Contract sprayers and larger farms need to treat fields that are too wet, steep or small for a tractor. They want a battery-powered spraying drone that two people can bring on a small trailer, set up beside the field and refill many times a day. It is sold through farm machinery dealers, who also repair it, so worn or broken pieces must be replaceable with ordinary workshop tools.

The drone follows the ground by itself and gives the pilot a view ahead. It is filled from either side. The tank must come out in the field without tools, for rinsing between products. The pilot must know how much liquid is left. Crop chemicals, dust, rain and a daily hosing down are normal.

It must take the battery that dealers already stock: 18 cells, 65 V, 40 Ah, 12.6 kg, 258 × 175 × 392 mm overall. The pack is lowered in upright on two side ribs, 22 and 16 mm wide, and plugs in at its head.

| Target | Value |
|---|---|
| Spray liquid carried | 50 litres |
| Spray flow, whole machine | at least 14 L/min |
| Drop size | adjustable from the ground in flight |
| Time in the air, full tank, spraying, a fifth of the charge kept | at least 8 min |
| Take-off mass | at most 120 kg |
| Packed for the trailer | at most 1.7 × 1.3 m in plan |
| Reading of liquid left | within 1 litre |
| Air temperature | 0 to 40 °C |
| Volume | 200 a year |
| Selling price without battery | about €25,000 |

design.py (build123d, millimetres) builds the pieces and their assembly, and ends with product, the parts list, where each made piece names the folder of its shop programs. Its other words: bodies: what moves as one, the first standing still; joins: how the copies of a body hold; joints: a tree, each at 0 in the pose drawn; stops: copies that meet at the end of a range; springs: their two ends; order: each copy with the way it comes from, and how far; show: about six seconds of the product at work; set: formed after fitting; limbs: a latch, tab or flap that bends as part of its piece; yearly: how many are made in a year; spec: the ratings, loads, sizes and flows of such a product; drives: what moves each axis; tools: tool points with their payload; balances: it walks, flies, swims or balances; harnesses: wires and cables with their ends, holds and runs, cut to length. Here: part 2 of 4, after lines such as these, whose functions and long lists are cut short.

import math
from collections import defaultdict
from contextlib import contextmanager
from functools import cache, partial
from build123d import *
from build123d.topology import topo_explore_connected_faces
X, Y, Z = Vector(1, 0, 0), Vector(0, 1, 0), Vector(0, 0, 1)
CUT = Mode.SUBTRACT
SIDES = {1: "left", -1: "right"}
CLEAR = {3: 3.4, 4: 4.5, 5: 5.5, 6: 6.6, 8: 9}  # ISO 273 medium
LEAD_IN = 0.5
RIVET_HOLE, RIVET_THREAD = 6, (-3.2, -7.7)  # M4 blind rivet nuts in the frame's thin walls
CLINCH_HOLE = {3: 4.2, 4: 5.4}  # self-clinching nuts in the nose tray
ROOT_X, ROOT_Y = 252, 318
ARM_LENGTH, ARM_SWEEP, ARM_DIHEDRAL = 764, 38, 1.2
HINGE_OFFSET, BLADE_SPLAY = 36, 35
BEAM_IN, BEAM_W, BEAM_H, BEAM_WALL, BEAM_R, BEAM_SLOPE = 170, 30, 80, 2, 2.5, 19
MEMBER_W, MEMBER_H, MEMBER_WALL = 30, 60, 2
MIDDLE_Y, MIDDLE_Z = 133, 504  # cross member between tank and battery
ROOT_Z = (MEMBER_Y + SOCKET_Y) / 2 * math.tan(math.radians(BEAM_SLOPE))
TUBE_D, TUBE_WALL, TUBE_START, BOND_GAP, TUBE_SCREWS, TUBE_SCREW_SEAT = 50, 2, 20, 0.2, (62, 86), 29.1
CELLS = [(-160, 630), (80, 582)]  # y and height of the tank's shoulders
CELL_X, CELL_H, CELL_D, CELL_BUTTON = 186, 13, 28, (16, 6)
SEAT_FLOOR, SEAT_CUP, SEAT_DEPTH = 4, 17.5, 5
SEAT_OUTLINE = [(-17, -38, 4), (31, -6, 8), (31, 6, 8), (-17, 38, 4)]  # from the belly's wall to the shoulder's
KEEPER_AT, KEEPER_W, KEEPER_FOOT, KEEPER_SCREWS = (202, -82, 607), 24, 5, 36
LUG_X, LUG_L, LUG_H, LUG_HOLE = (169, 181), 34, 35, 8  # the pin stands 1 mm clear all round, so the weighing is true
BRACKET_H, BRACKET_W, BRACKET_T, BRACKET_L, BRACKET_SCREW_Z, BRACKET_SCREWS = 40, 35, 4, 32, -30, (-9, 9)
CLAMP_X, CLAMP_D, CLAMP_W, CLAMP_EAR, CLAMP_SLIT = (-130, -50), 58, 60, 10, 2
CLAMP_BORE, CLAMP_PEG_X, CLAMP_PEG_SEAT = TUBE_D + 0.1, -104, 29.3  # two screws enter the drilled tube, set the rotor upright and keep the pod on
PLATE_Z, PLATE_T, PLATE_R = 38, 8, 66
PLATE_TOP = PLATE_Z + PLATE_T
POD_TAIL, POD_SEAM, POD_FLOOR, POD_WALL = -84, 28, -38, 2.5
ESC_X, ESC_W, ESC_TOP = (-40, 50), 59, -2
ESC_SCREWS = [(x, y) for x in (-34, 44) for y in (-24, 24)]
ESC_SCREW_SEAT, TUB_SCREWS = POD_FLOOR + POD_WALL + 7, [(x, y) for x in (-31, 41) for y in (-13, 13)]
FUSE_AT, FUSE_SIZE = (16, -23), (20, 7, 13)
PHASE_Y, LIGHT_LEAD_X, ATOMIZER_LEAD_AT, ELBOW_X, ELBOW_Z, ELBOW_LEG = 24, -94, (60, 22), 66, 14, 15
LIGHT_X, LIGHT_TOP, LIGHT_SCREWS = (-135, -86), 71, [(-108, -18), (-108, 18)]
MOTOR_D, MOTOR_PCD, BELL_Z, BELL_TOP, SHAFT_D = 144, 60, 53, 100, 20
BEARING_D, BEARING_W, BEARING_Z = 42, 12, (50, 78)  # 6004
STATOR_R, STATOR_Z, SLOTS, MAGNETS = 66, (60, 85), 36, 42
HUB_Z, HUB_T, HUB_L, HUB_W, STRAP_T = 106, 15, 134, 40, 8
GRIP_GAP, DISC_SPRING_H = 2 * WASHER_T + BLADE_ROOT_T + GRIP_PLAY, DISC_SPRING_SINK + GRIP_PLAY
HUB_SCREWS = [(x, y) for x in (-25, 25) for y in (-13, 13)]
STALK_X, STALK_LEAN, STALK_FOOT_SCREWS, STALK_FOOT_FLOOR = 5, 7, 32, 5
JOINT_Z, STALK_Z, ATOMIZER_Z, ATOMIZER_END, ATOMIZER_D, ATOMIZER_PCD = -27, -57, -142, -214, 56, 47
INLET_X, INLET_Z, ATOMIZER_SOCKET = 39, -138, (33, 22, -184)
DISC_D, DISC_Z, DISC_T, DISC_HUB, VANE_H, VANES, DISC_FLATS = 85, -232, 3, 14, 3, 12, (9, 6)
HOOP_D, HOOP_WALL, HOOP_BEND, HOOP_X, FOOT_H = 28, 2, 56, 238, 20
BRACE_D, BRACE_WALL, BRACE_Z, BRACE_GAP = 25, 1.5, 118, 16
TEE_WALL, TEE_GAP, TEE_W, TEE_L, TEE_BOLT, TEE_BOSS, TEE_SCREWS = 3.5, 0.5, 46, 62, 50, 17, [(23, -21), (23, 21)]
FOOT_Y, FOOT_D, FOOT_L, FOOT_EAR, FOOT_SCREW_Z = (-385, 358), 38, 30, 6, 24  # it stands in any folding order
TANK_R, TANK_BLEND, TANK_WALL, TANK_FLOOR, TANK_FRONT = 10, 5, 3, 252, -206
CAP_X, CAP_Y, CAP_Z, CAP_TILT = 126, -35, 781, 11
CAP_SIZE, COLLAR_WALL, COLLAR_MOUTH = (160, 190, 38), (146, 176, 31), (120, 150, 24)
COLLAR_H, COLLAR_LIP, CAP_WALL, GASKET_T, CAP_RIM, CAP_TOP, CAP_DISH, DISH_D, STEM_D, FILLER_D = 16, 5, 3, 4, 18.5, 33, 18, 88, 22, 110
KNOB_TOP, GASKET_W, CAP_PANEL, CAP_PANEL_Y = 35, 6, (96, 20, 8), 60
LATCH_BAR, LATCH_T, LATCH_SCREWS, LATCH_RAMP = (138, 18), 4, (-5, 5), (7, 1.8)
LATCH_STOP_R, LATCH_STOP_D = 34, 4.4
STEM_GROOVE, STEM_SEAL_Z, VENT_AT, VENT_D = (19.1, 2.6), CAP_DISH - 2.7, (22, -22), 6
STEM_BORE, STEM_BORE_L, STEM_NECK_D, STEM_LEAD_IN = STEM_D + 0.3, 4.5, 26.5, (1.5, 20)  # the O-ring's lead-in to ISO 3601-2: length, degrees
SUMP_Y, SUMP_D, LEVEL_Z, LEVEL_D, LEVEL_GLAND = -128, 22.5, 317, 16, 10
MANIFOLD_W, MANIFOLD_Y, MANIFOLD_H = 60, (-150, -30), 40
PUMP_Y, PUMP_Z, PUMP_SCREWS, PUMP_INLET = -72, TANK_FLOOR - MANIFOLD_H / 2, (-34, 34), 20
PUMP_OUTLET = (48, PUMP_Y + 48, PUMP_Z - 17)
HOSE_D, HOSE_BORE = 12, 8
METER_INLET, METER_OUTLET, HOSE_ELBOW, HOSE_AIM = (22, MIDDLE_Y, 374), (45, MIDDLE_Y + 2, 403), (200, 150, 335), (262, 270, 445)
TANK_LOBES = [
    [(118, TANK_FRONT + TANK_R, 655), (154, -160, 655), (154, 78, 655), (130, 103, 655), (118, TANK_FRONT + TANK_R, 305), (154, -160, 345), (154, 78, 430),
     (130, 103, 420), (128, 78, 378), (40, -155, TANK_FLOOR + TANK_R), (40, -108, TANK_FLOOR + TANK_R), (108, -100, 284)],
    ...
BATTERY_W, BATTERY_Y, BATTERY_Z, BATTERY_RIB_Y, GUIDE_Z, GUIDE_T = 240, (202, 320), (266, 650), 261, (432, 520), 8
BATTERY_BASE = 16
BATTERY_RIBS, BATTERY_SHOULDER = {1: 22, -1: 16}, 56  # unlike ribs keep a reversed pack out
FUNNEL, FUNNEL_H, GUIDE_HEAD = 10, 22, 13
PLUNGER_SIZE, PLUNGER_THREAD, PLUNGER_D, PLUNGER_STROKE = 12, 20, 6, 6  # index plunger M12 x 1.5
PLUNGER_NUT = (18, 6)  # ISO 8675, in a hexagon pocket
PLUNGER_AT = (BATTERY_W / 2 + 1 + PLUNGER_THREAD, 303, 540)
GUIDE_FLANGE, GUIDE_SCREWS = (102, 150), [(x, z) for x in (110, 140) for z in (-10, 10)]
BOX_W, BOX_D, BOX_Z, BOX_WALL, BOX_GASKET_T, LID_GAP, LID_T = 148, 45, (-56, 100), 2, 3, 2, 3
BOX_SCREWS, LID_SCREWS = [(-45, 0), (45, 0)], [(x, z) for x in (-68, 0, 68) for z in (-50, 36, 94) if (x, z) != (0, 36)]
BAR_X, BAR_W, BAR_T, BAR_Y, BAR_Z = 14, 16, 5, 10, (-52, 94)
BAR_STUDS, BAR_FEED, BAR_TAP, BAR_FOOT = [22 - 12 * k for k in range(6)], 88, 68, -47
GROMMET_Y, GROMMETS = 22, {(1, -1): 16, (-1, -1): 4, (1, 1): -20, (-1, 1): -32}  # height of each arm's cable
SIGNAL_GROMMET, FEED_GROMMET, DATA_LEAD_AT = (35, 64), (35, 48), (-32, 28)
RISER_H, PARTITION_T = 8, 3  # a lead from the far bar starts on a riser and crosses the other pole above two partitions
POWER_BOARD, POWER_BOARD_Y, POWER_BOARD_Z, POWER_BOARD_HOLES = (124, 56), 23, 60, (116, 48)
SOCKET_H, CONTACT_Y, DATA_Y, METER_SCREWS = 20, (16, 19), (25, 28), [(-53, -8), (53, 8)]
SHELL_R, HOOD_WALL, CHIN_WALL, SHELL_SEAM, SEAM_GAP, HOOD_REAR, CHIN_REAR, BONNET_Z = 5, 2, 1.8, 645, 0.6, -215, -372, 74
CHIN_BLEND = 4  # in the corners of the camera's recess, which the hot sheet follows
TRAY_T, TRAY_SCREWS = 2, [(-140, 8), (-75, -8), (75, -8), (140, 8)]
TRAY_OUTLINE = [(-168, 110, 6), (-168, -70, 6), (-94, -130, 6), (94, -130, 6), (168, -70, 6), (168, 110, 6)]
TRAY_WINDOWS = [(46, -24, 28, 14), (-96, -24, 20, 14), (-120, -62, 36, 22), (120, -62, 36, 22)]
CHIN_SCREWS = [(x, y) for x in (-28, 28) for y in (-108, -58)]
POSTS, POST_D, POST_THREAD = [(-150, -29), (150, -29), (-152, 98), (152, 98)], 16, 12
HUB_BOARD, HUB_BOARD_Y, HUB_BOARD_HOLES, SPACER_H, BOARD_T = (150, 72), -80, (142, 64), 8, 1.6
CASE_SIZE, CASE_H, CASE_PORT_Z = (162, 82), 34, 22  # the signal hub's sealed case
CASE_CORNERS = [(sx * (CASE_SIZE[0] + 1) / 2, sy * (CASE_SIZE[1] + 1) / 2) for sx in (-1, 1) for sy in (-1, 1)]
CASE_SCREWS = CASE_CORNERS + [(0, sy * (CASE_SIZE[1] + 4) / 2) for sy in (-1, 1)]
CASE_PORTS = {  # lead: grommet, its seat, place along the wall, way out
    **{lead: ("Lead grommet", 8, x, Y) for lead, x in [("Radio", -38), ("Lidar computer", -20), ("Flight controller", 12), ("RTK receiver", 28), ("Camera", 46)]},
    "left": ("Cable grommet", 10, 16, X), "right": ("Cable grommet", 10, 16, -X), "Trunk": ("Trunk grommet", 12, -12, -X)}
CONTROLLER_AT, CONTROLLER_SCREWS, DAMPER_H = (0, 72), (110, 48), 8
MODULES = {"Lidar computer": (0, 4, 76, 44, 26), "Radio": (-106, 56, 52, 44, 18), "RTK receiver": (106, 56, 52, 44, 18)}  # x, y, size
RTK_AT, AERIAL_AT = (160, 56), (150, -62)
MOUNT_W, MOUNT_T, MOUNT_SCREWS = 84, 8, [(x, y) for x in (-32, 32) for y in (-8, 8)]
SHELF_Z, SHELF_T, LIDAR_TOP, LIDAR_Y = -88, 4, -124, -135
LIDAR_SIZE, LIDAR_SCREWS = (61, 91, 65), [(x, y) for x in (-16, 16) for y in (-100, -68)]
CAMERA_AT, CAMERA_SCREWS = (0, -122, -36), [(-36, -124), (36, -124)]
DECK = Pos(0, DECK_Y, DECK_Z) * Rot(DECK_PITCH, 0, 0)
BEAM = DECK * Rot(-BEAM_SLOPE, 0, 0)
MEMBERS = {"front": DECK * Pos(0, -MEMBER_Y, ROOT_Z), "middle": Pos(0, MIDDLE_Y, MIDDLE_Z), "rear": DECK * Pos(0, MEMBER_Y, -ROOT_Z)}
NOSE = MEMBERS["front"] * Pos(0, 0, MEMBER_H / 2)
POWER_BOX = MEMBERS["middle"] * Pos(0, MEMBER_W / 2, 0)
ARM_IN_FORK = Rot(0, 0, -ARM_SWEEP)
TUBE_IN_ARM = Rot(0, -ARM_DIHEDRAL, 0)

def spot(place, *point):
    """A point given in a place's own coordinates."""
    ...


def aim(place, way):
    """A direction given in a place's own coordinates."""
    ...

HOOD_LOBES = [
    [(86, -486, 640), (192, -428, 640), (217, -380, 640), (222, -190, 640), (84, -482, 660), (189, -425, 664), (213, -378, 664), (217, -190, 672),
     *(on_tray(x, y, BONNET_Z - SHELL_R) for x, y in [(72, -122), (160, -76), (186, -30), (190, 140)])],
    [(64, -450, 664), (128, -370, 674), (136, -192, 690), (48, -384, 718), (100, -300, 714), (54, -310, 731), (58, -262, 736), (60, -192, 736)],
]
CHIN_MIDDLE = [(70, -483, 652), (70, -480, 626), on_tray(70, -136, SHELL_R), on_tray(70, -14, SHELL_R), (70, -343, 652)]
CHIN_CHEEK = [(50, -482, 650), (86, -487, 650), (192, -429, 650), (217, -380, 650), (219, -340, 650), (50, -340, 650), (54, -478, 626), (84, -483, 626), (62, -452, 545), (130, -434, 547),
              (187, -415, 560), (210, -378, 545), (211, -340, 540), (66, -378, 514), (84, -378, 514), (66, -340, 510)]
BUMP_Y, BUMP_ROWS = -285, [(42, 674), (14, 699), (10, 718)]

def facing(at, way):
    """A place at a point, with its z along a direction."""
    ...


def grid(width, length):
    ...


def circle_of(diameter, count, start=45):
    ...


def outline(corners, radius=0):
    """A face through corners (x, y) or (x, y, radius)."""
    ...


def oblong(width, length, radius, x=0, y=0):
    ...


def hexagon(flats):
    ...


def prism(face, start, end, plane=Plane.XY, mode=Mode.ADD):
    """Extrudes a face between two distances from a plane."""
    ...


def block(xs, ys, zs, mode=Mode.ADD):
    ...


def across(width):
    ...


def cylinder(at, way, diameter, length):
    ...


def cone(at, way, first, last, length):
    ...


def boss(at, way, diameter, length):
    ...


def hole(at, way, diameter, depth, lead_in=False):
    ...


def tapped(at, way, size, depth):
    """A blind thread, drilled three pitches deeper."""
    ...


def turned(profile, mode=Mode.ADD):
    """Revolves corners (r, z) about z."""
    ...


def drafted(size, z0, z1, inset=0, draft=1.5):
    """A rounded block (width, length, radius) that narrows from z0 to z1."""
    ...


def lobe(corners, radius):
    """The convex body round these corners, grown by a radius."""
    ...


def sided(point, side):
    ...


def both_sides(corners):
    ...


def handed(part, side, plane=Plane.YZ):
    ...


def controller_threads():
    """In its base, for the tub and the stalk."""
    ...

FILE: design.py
def tee_body():
    """Half of a tee clamp before its two seats are sunk: the hoop runs along y, the brace along x."""
    plan = outline([(-20, -TEE_W / 2), (14, -TEE_W / 2), (19, -27), (28, -27), (40, -17), (TEE_L, -17), (TEE_L, 17), (40, 17), (28, 27), (19, 27), (14, TEE_W / 2), (-20, TEE_W / 2)])
    with BuildPart() as body:
        boss((0, -30, 0), Y, HOOP_D + 2 * TEE_WALL, 60)
        boss((0, 0, 0), X, BRACE_D + 2 * TEE_WALL, 70)
        block((0, 70), across(60), (0, TEE_GAP + TEE_WALL))
        add(cone((TEE_BOLT, 0, 12), Z, 11, 10, TEE_BOSS - 12))
        extrude(Pos(0, 0, TEE_GAP) * plan, amount=20, taper=2, mode=Mode.INTERSECT)
    return body.part


def tee_seats():
    return [cylinder((0, -35, 0), Y, HOOP_D, 70), cylinder((0, 0, 0), X, BRACE_D, 70)]


def tee_holes():
    return [cone((*at, 0), Z, CLEAR[4], CLEAR[4] + 0.4, 20) for at in [*TEE_SCREWS, (TEE_BOLT, 0)]]


def make_tee_half():
    body = tee_body()
    with BuildPart() as tee:
        add(body)
        add(tee_seats() + tee_holes(), mode=CUT)
    return tee.part


def foot_section():
    with BuildSketch() as section:
        Circle(FOOT_D / 2)
        add(oblong(22, 10, 3, 0, 5 - FOOT_H))
        add(oblong(2 * FOOT_EAR, 16, 2, 0, FOOT_SCREW_Z - 2))
        Circle(HOOP_D / 2, mode=CUT)
        with Locations((0, 22)):
            Rectangle(3, 24, mode=CUT)
    return section.face()


def make_foot():
    section = foot_section()
    with BuildPart() as foot:
        prism(section, *across(FOOT_L), Plane.XZ)
        hole((-FOOT_EAR, 0, FOOT_SCREW_Z), X, CLEAR[4], 2 * FOOT_EAR)
    return foot.part


# ---- Tank ----

def cap_place(side):
    return Pos(side * CAP_X, CAP_Y, CAP_Z) * Rot(0, side * CAP_TILT, 0)


def creases(solid):
    def angle(edge):
        normals = [Face(face).normal_at(edge @ 0.5) for face in topo_explore_connected_faces(edge, solid)]
        return normals[0].get_angle(normals[-1])
    return [edge for edge in solid.edges() if edge.length > 0.01 and angle(edge) > 1]


@cache
def tank_body(inset=0):
    """The outside or, a wall further in, the 51 litres; the shoulders are blended into the belly."""
    whole, *shoulders, decks = (lobe(both_sides(corners), TANK_R - inset) for corners in TANK_LOBES)
    for shoulder in shoulders:
        whole = whole.fuse(shoulder).solid()
        whole = whole.fillet(TANK_BLEND + inset, creases(whole))
    whole = whole.fuse(decks).solid()
    return whole.fillet(inset, creases(whole)) if inset else whole


def make_tank():
    outside, inside = tank_body(), tank_body(TANK_WALL)
    with BuildPart() as tank:
        add(outside)
        add(inside, mode=CUT)
        for side in SIDES:
            hole(cap_place(side).position, aim(cap_place(side), -Z), FILLER_D, 2 * TANK_WALL)
        hole((0, SUMP_Y, TANK_FLOOR), Z, SUMP_D, 2 * TANK_WALL)
        hole((0, TANK_FRONT, LEVEL_Z), Y, LEVEL_D, 2 * TANK_WALL)
    return tank.part


def make_tank_seat():
    """Leads a load cell's push into the upright walls on both sides of the ledge; its straight cup holds the tank sideways."""
    rim = -SEAT_FLOOR - SEAT_DEPTH
    with BuildPart() as seat:
        prism(outline(SEAT_OUTLINE), rim, 0)
        hole((0, 0, rim), Z, SEAT_CUP, SEAT_DEPTH, True)
    return seat.part


def make_tank_lug():
    """Welded under the shoulder; a plunger in its eye keeps the tank on the load cells."""
    top = CELLS[0][1] - KEEPER_AT[2]
    with BuildPart() as lug:
        block(LUG_X, across(LUG_L), (top - LUG_H, top))
        hole((LUG_X[1], 0, 0), -X, LUG_HOLE, LUG_X[1] - LUG_X[0], True)
    return lug.part


def keeper_place(side):
    """Middle of a tank keeper's foot, on top of the beam."""
    x, y, _ = spot(BEAM.inverse(), *KEEPER_AT)
    return BEAM * Pos(side * (x - PLUNGER_THREAD / 2), y, BEAM_H / 2) * Rot(0, 0, 90 - 90 * side)


def plunger_seat(at):
    """The hole for a plunger that points to -x, and the pocket for its nut."""
    flats, height = PLUNGER_NUT
    hole(at, -X, PLUNGER_SIZE + 0.2, PLUNGER_THREAD)
    prism(hexagon(flats + 0.3), -PLUNGER_THREAD, height - PLUNGER_THREAD, Plane(origin=at, x_dir=Z, z_dir=X), CUT)


def make_tank_keeper():
    """Carries the tank's plunger."""
    height, half = spot(BEAM.inverse(), *KEEPER_AT).Z - BEAM_H / 2, KEEPER_W / 2
    with BuildPart() as keeper:
        prism(oblong(PLUNGER_THREAD, KEEPER_SCREWS + 12, 3), 0, KEEPER_FOOT)
        prism(outline([(-half, 0), (half, 0), (half, height + 14, 10), (-half, height + 14, 10)]), *across(PLUNGER_THREAD), Plane.YZ)
        plunger_seat((PLUNGER_THREAD / 2, 0, height))
        for y in across(KEEPER_SCREWS):
            hole((0, y, 0), Z, CLEAR[4], KEEPER_FOOT)
    return keeper.part


def make_filler_collar():
    under = COLLAR_H - CAP_WALL
    with BuildPart() as collar:
        add(drafted(CAP_SIZE, COLLAR_LIP, COLLAR_H))
        add(drafted(CAP_SIZE, COLLAR_LIP, under, 2.5), mode=CUT)
        add(drafted(COLLAR_WALL, under, 0))
        add(drafted(COLLAR_WALL, 0, under, 2.5), mode=CUT)
        add(drafted(COLLAR_MOUTH, under, COLLAR_H), mode=CUT)
        # A ramp under the lip draws the latch bar down and squeezes the gasket
        run, rise = LATCH_RAMP
        add(drafted(COLLAR_MOUTH, under, COLLAR_H, -run, math.degrees(math.atan2(run, rise))), mode=CUT)
    return collar.part


def make_cap_gasket():
    """Closed-cell EPDM foam, squeezed by a third with about 40 N."""
    with BuildPart() as gasket:
        with BuildSketch():
            RectangleRounded(CAP_SIZE[0] - 1, CAP_SIZE[1] - 1, CAP_SIZE[2])
            RectangleRounded(CAP_SIZE[0] - 1 - 2 * GASKET_W, CAP_SIZE[1] - 1 - 2 * GASKET_W, CAP_SIZE[2] - GASKET_W, mode=CUT)
        extrude(amount=GASKET_T)
    return gasket.part


def cap_dish():
    return cone((0, 0, CAP_DISH - CAP_WALL), Z, DISH_D + 1, DISH_D + 5, CAP_TOP - CAP_DISH)


def cap_room():
    return drafted(CAP_SIZE, CAP_RIM, CAP_TOP - CAP_WALL, CAP_WALL) - cap_dish()


def stem_bore():
    """Its mouth is wider than the stem's O-ring, which the cone squeezes as the knob goes in."""
    (length, angle), r, end = STEM_LEAD_IN, STEM_BORE / 2, CAP_DISH - STEM_BORE_L
    mouth, top = r + length * math.tan(math.radians(angle)), CAP_DISH + 1
    profile = [(0, end), (r, end), (r, CAP_DISH - length, 1), (mouth, CAP_DISH, 0.3), (mouth + 1, CAP_DISH), (mouth + 1, top), (0, top)]
    return Solid.revolve(Plane.XZ * outline(profile), 360, Axis.Z)


def make_filler_cap():
    with BuildPart() as cap:
        add(drafted(CAP_SIZE, CAP_RIM, CAP_TOP))
        fillet(cap.edges().group_by(Axis.Z)[-1], 3)
        add(cap_dish())
        add([cap_room(), cone((0, 0, CAP_DISH), Z, DISH_D - 4, DISH_D, CAP_TOP - CAP_DISH)], mode=CUT)
        with GridLocations(0, 2 * CAP_PANEL_Y, 1, 2):
            add(drafted(CAP_PANEL, CAP_TOP, CAP_TOP - 1, draft=10), mode=CUT)
        # A spigot centres it in the collar
        add(drafted(COLLAR_MOUTH, CAP_TOP - CAP_WALL, COLLAR_H - 2.5, 0.1, 1) - drafted(COLLAR_MOUTH, COLLAR_H - 2.5, CAP_TOP - CAP_WALL, 2, 1))
        # Four ribs land on the collar and keep the foam from being crushed
        with GridLocations(COLLAR_MOUTH[0] + 4, 80, 2, 2):
            add(drafted((7, 2.2, 0.6), CAP_TOP - CAP_WALL, COLLAR_H, draft=1))
        # Four pegs stop the latch bar, shut and open
        beside = (LATCH_BAR[1] + LATCH_STOP_D) / 2
        with PolarLocations(0, 2):
            add([cone((*at, CAP_DISH - CAP_WALL), -Z, LATCH_STOP_D, LATCH_STOP_D - 0.2, 5.5) for at in ((LATCH_STOP_R, -beside), (beside, -LATCH_STOP_R))])
        # A neck carries the sealing land below the lead-in, and stops the latch bar before the O-ring lifts off the land
        add(cone((0, 0, CAP_DISH - CAP_WALL), -Z, STEM_NECK_D, STEM_NECK_D - 0.2, STEM_BORE_L - CAP_WALL))
        add(stem_bore(), mode=CUT)
        hole((*VENT_AT, CAP_DISH), -Z, VENT_D, CAP_WALL)  # for the vent valve under the knob
    return cap.part


def make_cap_knob():
    foot = COLLAR_H - CAP_WALL
    with BuildPart() as knob:
        turned([(0, foot), (STEM_D / 2, foot), (STEM_D / 2, CAP_DISH), (20, CAP_DISH), (20, CAP_DISH + 1.5), (40, CAP_DISH + 1.5), (40, CAP_DISH + 3, 1), (0, CAP_DISH + 3)])
        root, (low, high) = STEM_GROOVE[0] / 2, (STEM_SEAL_Z + z for z in across(STEM_GROOVE[1]))
        turned([(root, low), (STEM_D, low), (STEM_D, high), (root, high)], CUT)
        prism(oblong(74, 12, 5), CAP_DISH + 2, KNOB_TOP)
        for x in LATCH_SCREWS:
            hole((x, 0, foot), Z, 2.3, 11)
    return knob.part


def make_latch_bar():
    with BuildPart() as bar:
        with BuildSketch():
            SlotOverall(*LATCH_BAR)
            with Locations(*((x, 0) for x in LATCH_SCREWS)):
                Circle(CLEAR[3] / 2, mode=CUT)
        extrude(amount=LATCH_T)
    return bar.part


def make_sump_manifold():
    """Leads from the sump past the strainer to both pumps."""
    floor = TANK_FLOOR - MANIFOLD_H
    with BuildPart() as manifold:
        prism(outline([(-30, MANIFOLD_Y[0], 18), (30, MANIFOLD_Y[0], 18), (30, MANIFOLD_Y[1], 2), (-30, MANIFOLD_Y[1], 2)]), floor, TANK_FLOOR)
        hole((0, SUMP_Y, floor), Z, SUMP_D, MANIFOLD_H)
        hole((0, SUMP_Y, floor), Z, 24, 11)
        hole((0, MANIFOLD_Y[1], PUMP_Z), -Y, 14.5, MANIFOLD_Y[1] - SUMP_Y)
        hole((0, MANIFOLD_Y[1], PUMP_Z), -Y, 16, 27)
        hole((-MANIFOLD_W / 2, PUMP_Y, PUMP_Z), X, PUMP_INLET, MANIFOLD_W)
        for side in SIDES:
            for y in PUMP_SCREWS:
                hole((side * MANIFOLD_W / 2, PUMP_Y + y, PUMP_Z), X * -side, 3.2, 16)
    return manifold.part


# ---- Battery bay and power box ----

def make_battery_guide(side):
    """A funnelled groove for the battery's rib, and a sloped ear for the plunger that holds it down."""
    x, rear, (low, top), (seat, y, z) = BATTERY_W / 2 + 1, BATTERY_Y[1] + 1, GUIDE_Z, PLUNGER_AT
    width = BATTERY_RIBS[side] + 0.6
    mouth = [Pos(0, 0, height) * oblong(2 * depth, wide, 0, x, BATTERY_RIB_Y).outer_wire() for height, depth, wide in ((top - FUNNEL_H, 5.5, width), (top, GUIDE_HEAD - 2, width + 2 * FUNNEL))]
    with BuildPart() as guide:
        block((x, x + GUIDE_T), (BATTERY_RIB_Y - 18, rear + 30), GUIDE_Z)
        block((x, x + GUIDE_HEAD), (BATTERY_RIB_Y - BATTERY_SHOULDER / 2, y + 12), (top - FUNNEL_H, top))
        with Locations(MEMBERS["rear"]):
            block(GUIDE_FLANGE, (-MEMBER_W / 2 - GUIDE_T, 0), across(MEMBER_H - 6))
            block(across(400), (-MEMBER_W / 2, 40), across(200), CUT)
            for at_x, at_z in GUIDE_SCREWS:
                hole((at_x, -MEMBER_W / 2, at_z), -Y, CLEAR[4], GUIDE_T)
        prism(oblong(11, width, 0, x, BATTERY_RIB_Y), low, top, mode=CUT)
        add(Solid.make_loft(mouth, True), mode=CUT)
        prism(outline([(x, top), (x + GUIDE_HEAD, top), (seat, z - 12), (seat, z + 12), (x + FUNNEL + 3, z + 14 + FUNNEL_H), (x + FUNNEL, z + 14 + FUNNEL_H), (x, z + 14)]), -y - 12, -y + 12, Plane.XZ)
        plunger_seat(PLUNGER_AT)
    return handed(guide.part, side)


def box_face(inset=0):
    return oblong(BOX_W - 2 * inset, BOX_Z[1] - BOX_Z[0] - 2 * inset, 6 - inset, 0, sum(BOX_Z) / 2)


def make_power_box():
    with BuildPart() as box:
        prism(box_face(), -BOX_D, 0, Plane.XZ)
        prism(box_face(BOX_WALL), -BOX_D, -BOX_WALL, Plane.XZ, CUT)
        for x, z in LID_SCREWS:
            boss((x, 0, z), Y, 9, BOX_D)
            boss((x, BOX_D, z), Y, 6, LID_GAP)  # stops the lid with the foam squeezed by a third
            hole((x, BOX_D + LID_GAP, z), -Y, 2.3, 11)
        for x, z in grid(*POWER_BOARD_HOLES):
            boss((x, 0, POWER_BOARD_Z + z), Y, 7, POWER_BOARD_Y)
            hole((x, POWER_BOARD_Y, POWER_BOARD_Z + z), -Y, 2.3, 13)
        for side in SIDES:
            x = side * BAR_X
            for rib in (x - 7, x + 5):
                block((rib, rib + 2), (0, BAR_Y), BAR_Z)
            boss((x, 0, BAR_FOOT), Y, 7, BAR_Y)
            hole((x, BAR_Y, BAR_FOOT), -Y, 2.3, 8.8)
            block((x - 8.5, x + 8.5), (BAR_Y + BAR_T - 0.5, BAR_Y + BAR_T + 3.5), (BOX_Z[1] - BOX_WALL, BOX_Z[1]), CUT)
            boss((side * 40, 10, BOX_Z[1]), -Z, 8, 11)
            hole((side * 40, 10, BOX_Z[1]), -Z, 2.3, 10)
            hole((side * BOX_W / 2, *SIGNAL_GROMMET), X * -side, 12, BOX_WALL)
            hole((side * BOX_W / 2, *FEED_GROMMET), X * -side, 10, BOX_WALL)
        hole((*DATA_LEAD_AT, BOX_Z[1]), -Z, 5, BOX_WALL)
        crest, flank = BAR_Y + BAR_T + RISER_H - 1, BAR_X + BAR_W / 2 + 1
        block(across(PARTITION_T), (0, crest), (BAR_Z[0] + 8, BAR_STUDS[0] + 7))
        for (side, _), z in GROMMETS.items():
            hole((side * BOX_W / 2, GROMMET_Y, z), X * -side, 18, BOX_WALL)
            block((side * flank, side * (flank + PARTITION_T)), (0, crest), [z + 6 * side + w for w in across(9)])
        for x, z in BOX_SCREWS:
            hole((x, 0, z), Y, CLEAR[4], BOX_WALL)
    return box.part


def make_box_gasket():
    with BuildPart() as gasket:
        with BuildSketch():
            add(box_face())
            add(box_face(4), mode=CUT)
            with Locations(*LID_SCREWS):
                Circle(5.5)
                Circle(3.1, mode=CUT)
        extrude(amount=BOX_GASKET_T)
    return gasket.part


def make_box_lid():
    with BuildPart() as lid:
        prism(box_face(), 0, LID_T)
        for at in LID_SCREWS:
            hole((*at, 0), Z, CLEAR[3], LID_T)
    return lid.part


def make_busbar():
    with BuildPart() as bar:
        block(across(BAR_W), (0, BAR_T), BAR_Z)
        for z, d in [*((z, 5) for z in (*BAR_STUDS, BAR_FEED)), (BAR_TAP, 3), (BAR_FOOT, CLEAR[3])]:
            hole((0, 0, z), Y, d, BAR_T)
    return bar.part


def bare_board(size, holes):
    with BuildPart() as board:
        with BuildSketch():
            Rectangle(*size)
            with Locations(*holes):
                Circle(1.6, mode=CUT)
        extrude(amount=BOARD_T)
    return board.part


def make_power_board():
    return bare_board(POWER_BOARD, grid(*POWER_BOARD_HOLES) + [(s * BAR_X, BAR_TAP - POWER_BOARD_Z) for s in SIDES])


def make_signal_hub():
    return bare_board(HUB_BOARD, grid(*HUB_BOARD_HOLES))


# ---- Nose ----

@cache
def hood_body(radius):
    """Bonnet, crown and the two bumps over the RTK antennas."""
    first, *others = (lobe(both_sides(corners), radius) for corners in HOOD_LOBES)
    skirt, waist, top = ((r + radius, z + radius * share) for (r, z), share in zip(BUMP_ROWS, (0.6, 0.6, 1)))
    bump = Solid.revolve(Plane.XZ * outline([(0, SHELL_SEAM), skirt, (*waist, 22 - radius), (*top, radius + 1), (0, top[1])]), 360, Axis.Z)
    return first.fuse(*others, *(Pos(side * RTK_AT[0], BUMP_Y, 0) * bump for side in SIDES))

@cache
def chin_body(radius):
    """Two cheeks, and the roof of the camera's recess between them."""
    whole = lobe(both_sides(CHIN_MIDDLE), radius).fuse(*(lobe([sided(c, side) for c in CHIN_CHEEK], radius) for side in SIDES)).solid()
    recess = [edge for edge in creases(whole) if edge.center().Z < SHELL_SEAM and edge.center().Y < CHIN_REAR]
    return whole.fillet(CHIN_BLEND + SHELL_R + CHIN_WALL - radius, recess)


def make_hood():
    outside, inside = hood_body(SHELL_R + HOOD_WALL), hood_body(SHELL_R)
    with BuildPart() as hood:
        add(outside)
        add(inside, mode=CUT)
        block(across(600), (-600, HOOD_REAR), (SHELL_SEAM + SEAM_GAP, 800), Mode.INTERSECT)
    return hood.part


def make_chin():
    outside, inside = chin_body(SHELL_R + CHIN_WALL), chin_body(SHELL_R)
    with BuildPart() as chin:
        add(outside)
        add(inside, mode=CUT)
        block(across(600), (-600, CHIN_REAR), (400, SHELL_SEAM), Mode.INTERSECT)
        for at in CHIN_SCREWS:
            hole(spot(NOSE, *at, 1), aim(NOSE, -Z), CLEAR[4], CHIN_WALL + 2)
    return chin.part


def make_hood_post():
    with BuildPart() as post:
        boss((0, 0, 0), Z, POST_D, BONNET_Z - TRAY_T)
        tapped((0, 0, 0), Z, 4, POST_THREAD)
    return post.part


def module_screws(name):
    x, y, width, *_ = MODULES[name]
    return [(x + side * (width / 2 + 5), max(y, MEMBER_W / 2 + 4)) for side in SIDES]


def tray_nuts():
    """Each nut sits on the far side from its screw: piece, thread, places, and the height and direction of its seat."""
    hub = [(x, HUB_BOARD_Y + y) for x, y in grid(*HUB_BOARD_HOLES)]
    units = [(x, CONTROLLER_AT[1] + y) for x, y in grid(*CONTROLLER_SCREWS)] + [at for name in MODULES for at in module_screws(name)]
    return [("Clinch standoff", 3, hub, 0, Z), ("Clinch nut M3", 3, units, 0, -Z), ("Clinch nut M4", 4, both_sides([RTK_AT]), 0, -Z),
            ("Clinch nut M4", 4, CHIN_SCREWS + both_sides([AERIAL_AT]), TRAY_T, Z)]


def tray_blank():
    with BuildSketch() as blank:
        add(outline(TRAY_OUTLINE))
        for x, y, width, length in TRAY_WINDOWS:
            add(oblong(width, length, 5, x, y), mode=CUT)
        with Locations(*POSTS, *TRAY_SCREWS):
            Circle(CLEAR[4] / 2, mode=CUT)
        with Locations((0, HUB_BOARD_Y)), Locations(*CASE_CORNERS):
            Circle(CLEAR[3] / 2, mode=CUT)
    return blank.face()


def make_nose_tray():
    blank = tray_blank()
    with BuildPart() as tray:
        prism(blank, 0, TRAY_T)
        for _, size, points, *_ in tray_nuts():
            for at in points:
                hole((*at, 0), Z, CLINCH_HOLE[size], TRAY_T)
    return tray.part


def case_face(inset=0):
    return oblong(*(size - 2 * inset for size in CASE_SIZE), 4 - inset)


def case_port(lead):
    _, _, along, way = CASE_PORTS[lead]
    return facing((way.X * CASE_SIZE[0] / 2, along, CASE_PORT_Z) if way.X else (along, CASE_SIZE[1] / 2, CASE_PORT_Z), way)


def make_hub_case():
    """A wall round the signal hub, with a gasket to the tray, another to its lid, and a grommet for each lead."""
    with BuildPart() as case:
        prism(case_face(), 0, CASE_H)
        prism(case_face(BOX_WALL), 0, CASE_H, mode=CUT)
        for at in CASE_SCREWS:
            boss((*at, 0), Z, 8, CASE_H)
            boss((*at, -LID_GAP), Z, 6, CASE_H + 2 * LID_GAP)  # stops tray and lid with the foam squeezed by a third
            hole((*at, CASE_H + LID_GAP), -Z, 2.3, 11)
        for at in CASE_CORNERS:
            hole((*at, -LID_GAP), Z, 2.3, 12)
        for lead, (_, seat, _, way) in CASE_PORTS.items():
            hole(case_port(lead).position, -way, seat, BOX_WALL)
    return case.part


def make_case_gasket():
    with BuildPart() as gasket:
        with BuildSketch():
            add(case_face(-1))
            add(case_face(BOX_WALL + 1), mode=CUT)
            with Locations(*CASE_SCREWS):
                Circle(5.5)
                Circle(3.1, mode=CUT)
        extrude(amount=BOX_GASKET_T)
    return gasket.part


def make_case_lid():
    with BuildPart() as lid:
        prism(case_face(-7), 0, LID_T)
        for at in CASE_SCREWS:
            hole((*at, 0), Z, CLEAR[3], LID_T)
    return lid.part


def make_sensor_mount():
    """Hangs under the front cross member, with the camera on its shelf and the lidar under it."""
    back, under, floor = MEMBER_W / 2, -MEMBER_H - MOUNT_T, SHELF_Z - SHELF_T
    with BuildPart() as mount:
        prism(outline([(back, -MEMBER_H), (-24, -MEMBER_H), (-92, SHELF_Z), (-138, SHELF_Z), (-138, floor), (-22, floor, 20), (back, under)]), *across(MOUNT_W), Plane.YZ)
        prism(outline([(back + 1, under), (-15, under), (-41, floor), (back + 1, floor)]), *across(MOUNT_W - 7), Plane.YZ, CUT)
        prism(outline([(-20, -MEMBER_H), (-100, -MEMBER_H), (-100, SHELF_Z), (-43, SHELF_Z), (-20, -MEMBER_H - 7)]), *across(MOUNT_W - 7), Plane.YZ, CUT)
        with Locations((0, -84)):
            add(drafted((62, 64, 12), SHELF_Z - 3, LIDAR_TOP, draft=6))
            add(drafted((62, 64, 12), SHELF_Z, LIDAR_TOP + 4, 2.2, 6), mode=CUT)
        for at in MOUNT_SCREWS:
            hole((*at, -MEMBER_H), -Z, CLEAR[4], MOUNT_T)
        for at in LIDAR_SCREWS:
            hole((*at, LIDAR_TOP), Z, CLEAR[3], 4)
        for at in CAMERA_SCREWS:
            hole((*at, SHELF_Z), -Z, CLEAR[3], SHELF_T)
    return mount.part


# ---- Bought units ----

def make_ring(outer, inner, height):
    with BuildPart() as ring:
        boss((0, 0, 0), Z, outer, height)
        hole((0, 0, 0), Z, inner, height)
    return ring.part


def make_arm_tube():
    tube = make_ring(TUBE_D, TUBE_D - 2 * TUBE_WALL, ARM_LENGTH + CLAMP_X[1] - TUBE_START)
    with BuildPart() as arm:
        add(facing((TUBE_START, 0, 0), X) * tube)
        for x in TUBE_SCREWS:
            hole((x, 0, 0), Z, 4.2, TUBE_D)
        hole((ARM_LENGTH + CLAMP_PEG_X, -TUBE_D, 0), Y, 4.1, 2 * TUBE_D)
    return arm.part


def make_motor_stator():
    with BuildPart() as stator:
        boss((0, 0, PLATE_TOP), Z, 88, 11)
        boss((0, 0, PLATE_TOP), Z, 50, BEARING_Z[1] + BEARING_W - PLATE_TOP)
        with BuildSketch(Plane.XY.offset(STATOR_Z[0])):
            Circle(50)
            Circle(43, mode=CUT)
            with PolarLocations(34, 6):
                Rectangle(22, 5)
            with PolarLocations(STATOR_R - 9, SLOTS):
                Rectangle(18, 7.5)
        extrude(amount=STATOR_Z[1] - STATOR_Z[0])
        hole((0, 0, PLATE_TOP), Z, BEARING_D - 5, 50)
        hole((0, 0, PLATE_TOP), Z, BEARING_D, BEARING_Z[0] + BEARING_W - PLATE_TOP)
        hole((0, 0, BEARING_Z[1]), Z, BEARING_D, BEARING_W)
        for at in circle_of(MOTOR_PCD, 4):
            hole((*at, PLATE_TOP), Z, 6, 11)
    return stator.part


def make_motor_bell():
    r = MOTOR_D / 2
    with BuildPart() as bell:
        turned([(r - 2, BELL_Z), (r, BELL_Z), (r, 66), (r - 0.8, 67), (r - 0.8, 86), (r, 87), (r, 92), (r - 0.8, 93), (r, 96), (r, BELL_TOP), (40, BELL_TOP), (38, HUB_Z),
                (SHAFT_D / 2 - 0.02, HUB_Z), (SHAFT_D / 2 - 0.02, HUB_Z + 5), (0, HUB_Z + 5), (0, 47), (13, 47), (13, BEARING_Z[0]), (SHAFT_D / 2, BEARING_Z[0]),
                (SHAFT_D / 2, BEARING_Z[1] + BEARING_W), (13, BEARING_Z[1] + BEARING_W), (13, 95), (r - 2, 95)])
        with BuildSketch(Plane.XY.offset(STATOR_Z[0])):
            with PolarLocations(STATOR_R + 2.6, MAGNETS):
                Rectangle(3.6, 8)
        extrude(amount=STATOR_Z[1] - STATOR_Z[0])
        with BuildSketch(Plane.XY.offset(BELL_TOP)):
            with PolarLocations(55, 12):
                SlotOverall(24, 9, rotation=30)
        extrude(amount=-5, mode=CUT)
        for at in HUB_SCREWS:
            hole((*at, HUB_Z), -Z, 5, 11)
    return bell.part


def make_motor_controller():
    with BuildPart() as case:
        prism(oblong(ESC_X[1] - ESC_X[0], ESC_W, 5, sum(ESC_X) / 2), POD_FLOOR + POD_WALL, ESC_TOP)
        for y in range(-15, 16, 5):
            block(ESC_X, (y - 1.5, y + 1.5), (ESC_TOP - 5, ESC_TOP), CUT)
        for at in ESC_SCREWS:
            hole((*at, ESC_TOP), -Z, CLEAR[4], 40)
            hole((*at, ESC_SCREW_SEAT), -Z, 8, 10)
        for at in controller_threads():
            hole((*at, POD_FLOOR + POD_WALL), Z, 4, 9)
        prism(oblong(*FUSE_SIZE[:2], 1, *FUSE_AT), ESC_TOP - 6, ESC_TOP, mode=CUT)
    return case.part


def make_atomizer_fuse():
    with BuildPart() as fuse:
        prism(oblong(*FUSE_SIZE[:2], 1), -6, FUSE_SIZE[2])
    return fuse.part


def lens_foot(mode=Mode.ADD):
    """Neck and flange by which the light's housing holds its lens"""
    face = LIGHT_X[0]
    block((face, face + 2), across(36), (PLATE_TOP + 6, LIGHT_TOP - 7), mode)
    block((face + 2, face + 4), across(42), (PLATE_TOP + 3, LIGHT_TOP - 4), mode)


def make_light_housing():
    with BuildPart() as light:
        prism(outline([(-34, 26), (34, 26), (34, LIGHT_TOP - 9, 6), (24, LIGHT_TOP, 6), (-24, LIGHT_TOP, 6), (-34, LIGHT_TOP - 9, 6)]), *LIGHT_X, Plane.YZ)
        block(LIGHT_X, across(CLAMP_W + 1), (0, PLATE_TOP), CUT)
        for at in LIGHT_SCREWS:
            hole((*at, LIGHT_TOP), -Z, CLEAR[4], 30)
            hole((*at, LIGHT_TOP), -Z, 8, 6)
        lens_foot(CUT)
        for side in SIDES:  # the seam of its cover, and the screw that holds the lens
            block(LIGHT_X, (side * 33.4, side * 34), (LIGHT_TOP - 14, LIGHT_TOP - 13), CUT)
            boss((LIGHT_X[0] + 9, side * 34, LIGHT_TOP - 20), Y * side, 5.5, 1.6)
            hole((LIGHT_X[0] + 9, side * 34.4, LIGHT_TOP - 20), Y * side, 2.2, 2)
        # A spigot lines the lead's hole in the motor plate
        boss((LIGHT_LEAD_X, 0, PLATE_TOP), -Z, 8.7, PLATE_T)
        hole((LIGHT_LEAD_X, 0, PLATE_TOP), -Z, 7, PLATE_T)
    return light.part


def make_light_lens():
    with BuildPart() as lens:
        block((LIGHT_X[0] - 17, LIGHT_X[0]), across(50), (32, LIGHT_TOP - 3))
        fillet(lens.edges().filter_by(lambda e: e.center().X < LIGHT_X[0] - 1), 7)
        lens_foot()
    return lens.part


def make_pod_elbow():
    with BuildPart() as elbow:
        turned([(0, -16), (8, -16), (8, POD_WALL), (11, POD_WALL), (11, 8), (9, 8), (9, ELBOW_Z - POD_FLOOR + 10, 5), (0, ELBOW_Z - POD_FLOOR + 10)])
        boss((0, 0, ELBOW_Z - POD_FLOOR), -X, 17, ELBOW_LEG)
        hole((0, 0, -16), Z, HOSE_BORE, ELBOW_Z - POD_FLOOR + 21)
        hole((0, 0, ELBOW_Z - POD_FLOOR), -X, HOSE_BORE - 0.5, ELBOW_LEG)
    return elbow.part


def make_rubber_joint():
    height = JOINT_Z - STALK_Z
    with BuildPart() as joint:
        turned([(0, 0), (13, 0), (23, height / 2, 17), (13, height), (0, height)])
        boss((0, 0, -12), Z, 8, height + 24)
    return joint.part


def make_atomizer_motor():
    with BuildPart() as motor:
        turned([(0, ATOMIZER_Z), (ATOMIZER_D / 2, ATOMIZER_Z), (ATOMIZER_D / 2, ATOMIZER_END, 5), (0, ATOMIZER_END)])
        prism(oblong(30, 24, 6, INLET_X - 4), ATOMIZER_END + 2, INLET_Z - 22)
        boss((INLET_X, 0, INLET_Z), -Z, 19, 24)
        boss(ATOMIZER_SOCKET, -Z, 16, 22)
        boss(Vector(ATOMIZER_SOCKET) - Z * 14, -Y, 14, 12)
        boss((INLET_X, 0, -192), X, 16, 20)  # check valve and its cap
        boss((INLET_X + 17, 0, -192), X, 26, 13)
        boss((16, 0, ATOMIZER_END), -Z, 9, 8)
        hole((INLET_X, 0, INLET_Z), -Z, HOSE_BORE, 71)
        hole((INLET_X, 0, -204), -X, 6.5, INLET_X - 16)
        hole((16, 0, -200), -Z, 7, 22)
        hole((0, 0, ATOMIZER_END), Z, 12.1, 40)
        hole((0, 0, ATOMIZER_END + 24), Z, 37, 36)
        for at in circle_of(ATOMIZER_PCD, 4):
            hole((*at, ATOMIZER_Z), -Z, 3, 9)
    return motor.part


def make_atomizer_rotor():
    with BuildPart() as rotor:
        boss((0, 0, DISC_Z + DISC_HUB), Z, 12, 40)
        boss((0, 0, ATOMIZER_END + 24.1), Z, 36, 35.8)
        with BuildSketch(Plane.XY.offset(DISC_Z + 0.5)):
            SlotOverall(*DISC_FLATS)
        extrude(amount=DISC_HUB)
        boss((0, 0, DISC_Z + 0.5), -Z, 6, 9)
    return rotor.part


def make_pump(side):
    face = MANIFOLD_W / 2
    with BuildPart() as pump:
        with BuildSketch(Plane.YZ.offset(face)):
            with Locations((PUMP_Y, PUMP_Z)):
                SlotOverall(82, 30)
        extrude(amount=5)
        for start, diameter, length in [(0, 57, 30), (30, 44, 14), (44, 52, 66)]:
            boss((face + start, PUMP_Y, PUMP_Z), X, diameter, length)
        fillet(pump.edges().group_by(Axis.X)[-1], 8)
        boss(PUMP_OUTLET, -Y, 18, 48)
        hole(PUMP_OUTLET, -Y, HOSE_BORE, 48)
        for start, diameter, length in [(0, 26.4, 1.6), (0, PUMP_INLET, 12), (12, 48, 13), (25, 8.1, 30), (50, 39, 46)]:
            hole((face + start, PUMP_Y, PUMP_Z), X, diameter, length)
        for y in PUMP_SCREWS:
            hole((face, PUMP_Y + y, PUMP_Z), X, CLEAR[4], 5)
    return handed(pump.part, side)


def make_impeller():
    with BuildPart() as impeller:
        for start, diameter, length in [(22, 42, 2), (22, 8, 30), (50.1, 38, 45.8)]:
            boss((0, 0, start), Z, diameter, length)
        with BuildSketch(Plane.XY.offset(13)):
            with PolarLocations(13, 6):
                Rectangle(14, 2)
        extrude(amount=9)
    return impeller.part


def meter_way(side):
    return (Vector(sided(HOSE_ELBOW, side)) - Vector(sided(METER_OUTLET, side))).normalized()


def make_flow_meter():
    top = MIDDLE_Z - MEMBER_H / 2
    with BuildPart() as meter:
        prism(oblong(92, 28, 6, 0, MIDDLE_Y), 388, top)
        prism(oblong(120, 27, 4, 0, MIDDLE_Y), top - 4, top)
        for side in SIDES:
            boss(Vector(sided(METER_OUTLET, side)) - meter_way(side) * 8, meter_way(side), 20, 30)
            hole(sided(METER_OUTLET, side), meter_way(side), HOSE_D, 22)
            hole(sided(METER_OUTLET, side), -meter_way(side), HOSE_BORE - 1, 25)
            boss(sided(METER_INLET, side), Z, 20, 16)
            hole(sided(METER_INLET, side), Z, HOSE_BORE - 0.5, 46)
        for x, y in METER_SCREWS:
            hole((x, MIDDLE_Y + y, top), -Z, CLEAR[4], 4)
    return meter.part


def make_hose_elbow():
    with BuildPart() as elbow:
        Sphere(11.5)
        for way in (X, Z):
            boss((0, 0, 0), way, 20, 28)
            boss(way * 28, way, 22, 3)
        for way in (X, Z):
            hole(way * -3, way, HOSE_BORE - way.X / 2, 34)
        hole(Z * 12, Z, HOSE_D, 19)
    return elbow.part


def make_profile(profile):
    with BuildPart() as part:
        turned(profile)
    return part.part


def make_sump_strainer():
    """A drain plug with a cage."""
    with BuildPart() as strainer:
        turned([(0, -7), (17, -7), (17, 0), (12, 0), (12, 8), (10, 8), (10, 37), (11.1, 37), (11.1, 40), (9, 40), (9, 8), (0, 8)])
        with Locations((0, 0, 22)), PolarLocations(10, 4):
            Box(6, 10, 24, mode=CUT)
    return strainer.part


def make_inlet_strainer():
    """A basket."""
    with BuildPart() as basket:
        turned([(0, -60), (42, -60), (FILLER_D / 2 - 0.5, 0), (59, 0), (59, 2), (FILLER_D / 2 - 1.1, 2), (41.2, -59), (0, -59)])
        with Locations((0, 0, -34)), PolarLocations(48, 16):
            Box(16, 12, 46, mode=CUT)
    return basket.part


def make_load_cell():
    button, height = CELL_BUTTON
    with BuildPart() as cell:
        boss((0, 0, 0), -Z, 4, BRACKET_T)
        boss((0, 0, 0), Z, CELL_D, CELL_H - height)
        boss((0, 0, 0), Z, button, CELL_H)
    return cell.part


def make_vent_valve():
    """Lets air in as the tank empties, and no liquid out."""
    r = VENT_D / 2
    return make_profile([(0, -5), (r - 1, -CAP_WALL), (r - 1, 0.6), (r + 1.5, 0.6), (r + 1.5, 0), (r, 0), (r, -CAP_WALL), (r + 0.5, -CAP_WALL), (0.6, -8), (0, -8)])


def make_plunger_body():
    with BuildPart() as plunger:
        boss((0, 0, 0), -Z, PLUNGER_SIZE, PLUNGER_THREAD)
        prism(hexagon(14), 0, 7)
        hole((0, 0, 7), -Z, PLUNGER_D + 0.06, PLUNGER_THREAD + 7)
    return plunger.part


def make_plunger_pin():
    r, tip = PLUNGER_D / 2, -PLUNGER_THREAD - PLUNGER_STROKE
    return make_profile([(0, tip), (r - LEAD_IN, tip), (r, tip + LEAD_IN), (r, 7), (7.8, 7), (7.8, 16, 6), (12.5, 21, 2), (12.5, 26, 3), (5, 31, 8), (0, 31)])


def make_grommet(seat, bore, wall=BOX_WALL):
    r = seat / 2
    return make_profile([(bore / 2, -wall - 3), (r - 0.5, -wall - 3), (r + 0.8, -wall), (r, -wall), (r, 0), (r + 2, 0), (r + 2, 2), (bore / 2, 2)])


def make_battery():
    (front, rear), (bottom, top) = BATTERY_Y, BATTERY_Z
    socket_top = MIDDLE_Z + BOX_Z[1] + SOCKET_H
    with BuildPart() as battery:
        prism(oblong(BATTERY_W, rear - front, 8, 0, (front + rear) / 2), bottom, top - 22)
        prism(oblong(110, 90, 8, 0, front - 12), socket_top + 1, top)
        prism(outline([(-70, top - 24), (-62, top + 8, 12), (62, top + 8, 12), (70, top - 24), (56, top - 24), (52, top - 3, 5), (-52, top - 3, 5), (-56, top - 24)]), -272, -250, Plane.XZ)
        for side in SIDES:
            x = side * BATTERY_W / 2
            block((x, x + side * 6), [BATTERY_RIB_Y + y for y in across(BATTERY_RIBS[side])], (bottom, GUIDE_Z[1]))
            block((x, x + side * 9), [BATTERY_RIB_Y + y for y in across(BATTERY_SHOULDER)], (GUIDE_Z[1], top - 30))
            hole((x, *PLUNGER_AT[1:]), X * -side, PLUNGER_D + 1, PLUNGER_STROKE, True)
            # A ramp pushes the plunger back as the pack drops in
            prism(outline([(x, bottom), (x - side * 7, bottom), (x, bottom + 30)]), *(y - PLUNGER_AT[1] for y in across(12)), Plane.XZ, CUT)
            block((side * BAR_X - 7, side * BAR_X + 7), [POWER_BOX.position.Y + y for y in CONTACT_Y], (socket_top - 13, top))  # a pole's blade
        prism(outline([(front, bottom), (front + 6, bottom), (front, bottom + 12)]), *across(BATTERY_W), Plane.YZ, CUT)  # leads it past the power box
        block(across(5), [POWER_BOX.position.Y + y for y in DATA_Y], (socket_top - 8, top))  # data contacts
        for k in range(-4, 5):  # grille of its fan
            block((k * 11 - 3, k * 11 + 3), (rear - 3, rear), (300, 390), CUT)
        hole((80, 295, top - 22), -Z, 18, 1.5)  # power switch
        # Cooling ribs down the front, the seam of the base, and the seams of the side covers
        for k in range(-8, 9):
            block((k * 12 - 2, k * 12 + 2), (front, front + 1.5), (bottom + BATTERY_BASE, top - 50), CUT)
        with BuildSketch(Plane.XY.offset(bottom + BATTERY_BASE)):
            with Locations((0, (front + rear) / 2)):
                RectangleRounded(BATTERY_W, rear - front, 8)
                RectangleRounded(BATTERY_W - 2, rear - front - 2, 7, mode=CUT)
        extrude(amount=-1, mode=CUT)
        for x, y in grid(BATTERY_W, rear - front - 20):
            block((x - 1, x + 1), [(front + rear) / 2 + y + w for w in across(1)], (bottom + BATTERY_BASE, top - 22), CUT)
    return battery.part


def make_battery_socket():
    with BuildPart() as socket:
        prism(oblong(92, 30, 4, 0, 18), BOX_Z[1], BOX_Z[1] + 4)
        prism(oblong(64, 28, 5, 0, 18), BOX_Z[1], BOX_Z[1] + SOCKET_H)
        for side in SIDES:
            x = side * BAR_X
            block((x - 8, x + 8), (BAR_Y + BAR_T, BAR_Y + BAR_T + 3), (BAR_FEED - 7, BOX_Z[1]))
            hole((x, 0, BAR_FEED), Y, CLEAR[5], 30)
            hole((side * 40, 10, BOX_Z[1]), Z, CLEAR[3], 4)
            block((x - 8, x + 8), CONTACT_Y, (BOX_Z[1] + 5, BOX_Z[1] + SOCKET_H), CUT)
        block(across(6), DATA_Y, (BOX_Z[1] + 10, BOX_Z[1] + SOCKET_H), CUT)
    return socket.part


def make_module(width, length, height, screws):
    """A finned case with screw lugs."""
    with BuildPart() as module:
        prism(oblong(width, length, 4), 0, height)
        for k in range(6, width - 5, 5):
            block((k - width / 2 - 1.5, k - width / 2 + 1.5), across(length), (height - 4, height), CUT)
        for at in screws:
            prism(oblong(12, 10, 3, *at), 0, 3)
            hole((*at, 0), Z, CLEAR[3], 3)
    return module.part


def make_tray_module(name):
    x, y, *size = MODULES[name]
    return make_module(*size, [(u - x, v - y) for u, v in module_screws(name)])


def make_lidar():
    width, length, height = LIDAR_SIZE
    with BuildPart() as lidar:
        block(across(width), (LIDAR_Y, LIDAR_Y + length), (LIDAR_TOP - height, LIDAR_TOP))
        fillet(lidar.edges(), 3)
        prism(oblong(53, 47, 4, 0, LIDAR_TOP - 29), -LIDAR_Y - 2, -LIDAR_Y, Plane.XZ, CUT)
        for at in LIDAR_SCREWS:
            hole((*at, LIDAR_TOP), -Z, 3, 8)
    return lidar.part


def make_lidar_window():
    with BuildPart() as window:
        prism(oblong(53, 47, 4, 0, LIDAR_TOP - 29), -LIDAR_Y - 2, -LIDAR_Y, Plane.XZ)
    return window.part


def make_camera_yoke():
    _, y, z = CAMERA_AT
    with BuildPart() as yoke:
        prism(outline([(y - 16, SHELF_Z, 3), (y + 16, SHELF_Z), (y + 22, z + 26, 10), (y - 22, z + 26, 10)]), *across(84), Plane.YZ)
        block(across(65), (y - 30, y + 30), (z - 33, 0), CUT)
        hole((-39, y, z), X, 8.1, 78)
        for at in CAMERA_SCREWS:
            hole((*at, SHELF_Z), Z, 3, 8)
    return yoke.part


def make_camera_head():
    with BuildPart() as head:
        prism(oblong(48, 50, 9), *across(64), Plane.YZ)
        boss((-38.9, 0, 0), X, 8, 77.8)
        prism(oblong(54, 28, 4), 22, 24, Plane.XZ, CUT)
        boss((0, -22, 0), -Y, 18, 4)
        hole((0, -26, 0), Y, 12, 1.5)
    return head.part


# ---- Standard parts ----

CAP_HEADS = {3: (5.5, 2.5), 4: (7, 3), 5: (8.5, 4), 6: (10, 5), 8: (13, 6)}  # ISO 4762: head, key
BUTTON_HEADS = {4: (7.6, 2.2, 2.5), 5: (9.5, 2.75, 3)}  # ISO 7380: head, height, key
PAN_HEADS = {2.9: (5.5, 2.4), 4.2: (8, 3.5)}
LOCKNUTS = {4: (7, 3.2, 5), 5: (8, 4.7, 6.2), 6: (10, 5.2, 7), 10: (16, 8.4, 11.4)}  # ISO 10511: flats, hexagon's height, height


def make_screw(size, length):
    head, key = CAP_HEADS[size]
    with BuildPart() as screw:
        turned([(0, -length), (size / 2, -length), (size / 2, 0), (head / 2, 0), (head / 2, size), (0, size)])
        prism(hexagon(key), size / 2, size, mode=CUT)
    return screw.part


def make_button_screw(size, length):
    head, height, key = BUTTON_HEADS[size]
    with BuildPart() as screw:
        turned([(0, -length), (size / 2, -length), (size / 2, 0), (head / 2, 0), (head / 2, height / 4), (size / 2, height), (0, height)])
        prism(hexagon(key), height / 3, height, mode=CUT)
    return screw.part


def make_tapping_screw(size, length):
    head, height = PAN_HEADS[size]
    return make_profile([(0, -length), (size / 8, -length), (size / 2, size * 0.8 - length), (size / 2, 0), (head / 2, 0), (head / 2, height / 2), (head / 3, height), (0, height)])


def make_shoulder_screw(shoulder, length, size, thread, head, height):
    with BuildPart() as screw:
        turned([(0, -thread), (size / 2, -thread), (size / 2, 0), (shoulder / 2, 0), (shoulder / 2, length), (head / 2, length), (head / 2, length + height), (0, length + height)])
        prism(hexagon(shoulder / 2), length + height / 2, length + height, mode=CUT)
    return screw.part


def make_nut(size, flats, hexagon_h, height):
    with BuildPart() as nut:
        prism(hexagon(flats), 0, hexagon_h)
        boss((0, 0, 0), Z, flats * 0.9, height)
        hole((0, 0, 0), Z, size, height)
    return nut.part


def make_disc_spring():
    return make_ring(20, 10.2, DISC_SPRING_H)


def make_flanged(fastener, size, diameter, height):
    with BuildPart() as flanged:
        add([fastener, make_ring(diameter, size, height)])
    return flanged.part


def make_rivet_nut():
    """As set in a 2 mm wall."""
    r, wall = RIVET_HOLE / 2, BEAM_WALL
    return make_profile([(2.35, 0), (r + LEAD_IN, 0), (r, -LEAD_IN), (r, -wall), (r + 1, -wall), (r + 1, -wall - 1), (r, -wall - 1),
                         (r, RIVET_THREAD[1]), (2, RIVET_THREAD[1]), (2, RIVET_THREAD[0]), (2.35, RIVET_THREAD[0])])


def make_clinch_nut(size, diameter, height):
    r, shank = size / 2, CLINCH_HOLE[size] / 2
    return make_profile([(r, -0.9), (shank, -0.9), (shank, 0), (diameter / 2, 0), (diameter / 2, height), (r, height)])


def make_standoff(size, flats, height, stud, depth):
    with BuildPart() as standoff:
        prism(hexagon(flats), 0, height)
        boss((0, 0, 0), -Z, size, stud)
        hole((0, 0, height), -Z, size, depth)
    return standoff.part


# ---- Places, bodies and order of assembly ----

# Screws that end in metal threads, and have no locknut, go in with medium threadlocker
PLACES, BODIES = defaultdict(list), defaultdict(list, frame=[])
ORDER, JOINS, JOINTS, STOPS, SPRINGS, DRIVES, LIMBS = [], [], [], [], [], [], []
bench, moving = [ORDER], ["frame"]


def copy_of(piece, place, body=None):
    PLACES[piece].append(place)
    BODIES[body or moving[-1]].append(name := f"{piece}-{len(PLACES[piece])}")
    return name


def step(names, way, travel, **words):
    bench[-1].append({"put": names, "from": list(way), "travel": travel, **words})


def put(piece, place, way=Z, travel=30, **words):
    """A copy that comes in from a direction in its own coordinates."""
    step([name := copy_of(piece, place)], aim(place, way), travel, **words)
    return name


def fasten(piece, place, points, way=Z):
    """Like screws or nuts, fitted in one step; their heads face the way."""
    names = [copy_of(piece, place * facing(at, way)) for at in points]
    step(names, aim(place, way), 2 + (float(piece.rpartition("x")[2]) if "x" in piece else 14))
    return names


def riveted(piece, place, mouths, way, travel):
    """A member of the frame, with its rivet nuts set beforehand."""
    with group(piece.lower(), aim(place, way), travel):
        member = put(piece, place)
        for at, inward in mouths:
            JOINS.append([put("Rivet nut", place * facing(at, -inward), Z, 10), member, "stake"])


def level(points, z):
    return [(*at, z) for at in points]


@contextmanager
def group(name, way, travel):
    """Pieces that are put together aside and then go in as one."""
    bench.append([])
    yield
    steps = bench.pop()
    bench[-1].append({"group": name, "steps": steps})
    step(["@" + name], way, travel)


@contextmanager
def body(name):
    moving.append(name)
    yield
    moving.pop()


def hinge(name, place, way=Z, **words):
    """The joint of the body of that name, on the body being built."""
    JOINTS.append({"name": name, "type": "hinge", "on": moving[-1], "moves": name, "at": list(place.position), "axis": list(aim(place, way)), **words})


def drive(joint, pair, rated, peak, rpm):
    DRIVES.append({"joint": joint, "by": pair, "rated": rated, "peak": peak, "speed": 6 * rpm})


class Arm:
    """The places of one arm. Its hand is the sense in which it folds; its rotor turns the other way."""

    def __init__(self, side, end, blades):
        self.side, self.end, self.hand = side, end, -side * end
        self.name = f"{'front' if end < 0 else 'rear'} {SIDES[side]}"
        corner = DECK * Pos(side * ROOT_X, end * ROOT_Y, -end * ROOT_Z)
        self.fork = corner * Plane(origin=(0, 0, 0), x_dir=X * side, z_dir=Z * self.hand).location
        self.lock = self.fork * ARM_IN_FORK
        self.root = self.lock * Rot(90 - 90 * self.hand, 0, 0)
        self.tube = self.root * TUBE_IN_ARM
        self.pod = self.tube * Pos(ARM_LENGTH, 0, 0)
        self.rotor = self.pod * Rot(0, 0, blades)
        # Before the arm folds, its blades are laid back along it
        self.stowed = {f"{self.name} rotor": self.hand * (blades - 90) - BLADE_SPLAY, f"{self.name} blade 1": 90, f"{self.name} blade 2": -90}
        self.stalk = self.pod * Pos(STALK_X, 0, POD_FLOOR) * Rot(0, STALK_LEAN, 0)


ARMS = [Arm(1, -1, 0), Arm(-1, -1, -10), Arm(1, 1, -15), Arm(-1, 1, 70)]
HERE = Location()
POWER_BOARD_PLACE = POWER_BOX * Plane(origin=(0, POWER_BOARD_Y, POWER_BOARD_Z), x_dir=-X, z_dir=Y).location
HUB_BOARD_PLACE = NOSE * Pos(0, HUB_BOARD_Y, TRAY_T + SPACER_H)
HUB_CASE = NOSE * Pos(0, HUB_BOARD_Y, TRAY_T + LID_GAP)
RING_T = 1.2  # a cable lug under each stud's head
STUDS, GRIPS, BOX_LEADS = {}, {}, {1: "Meter", -1: "Trunk"}
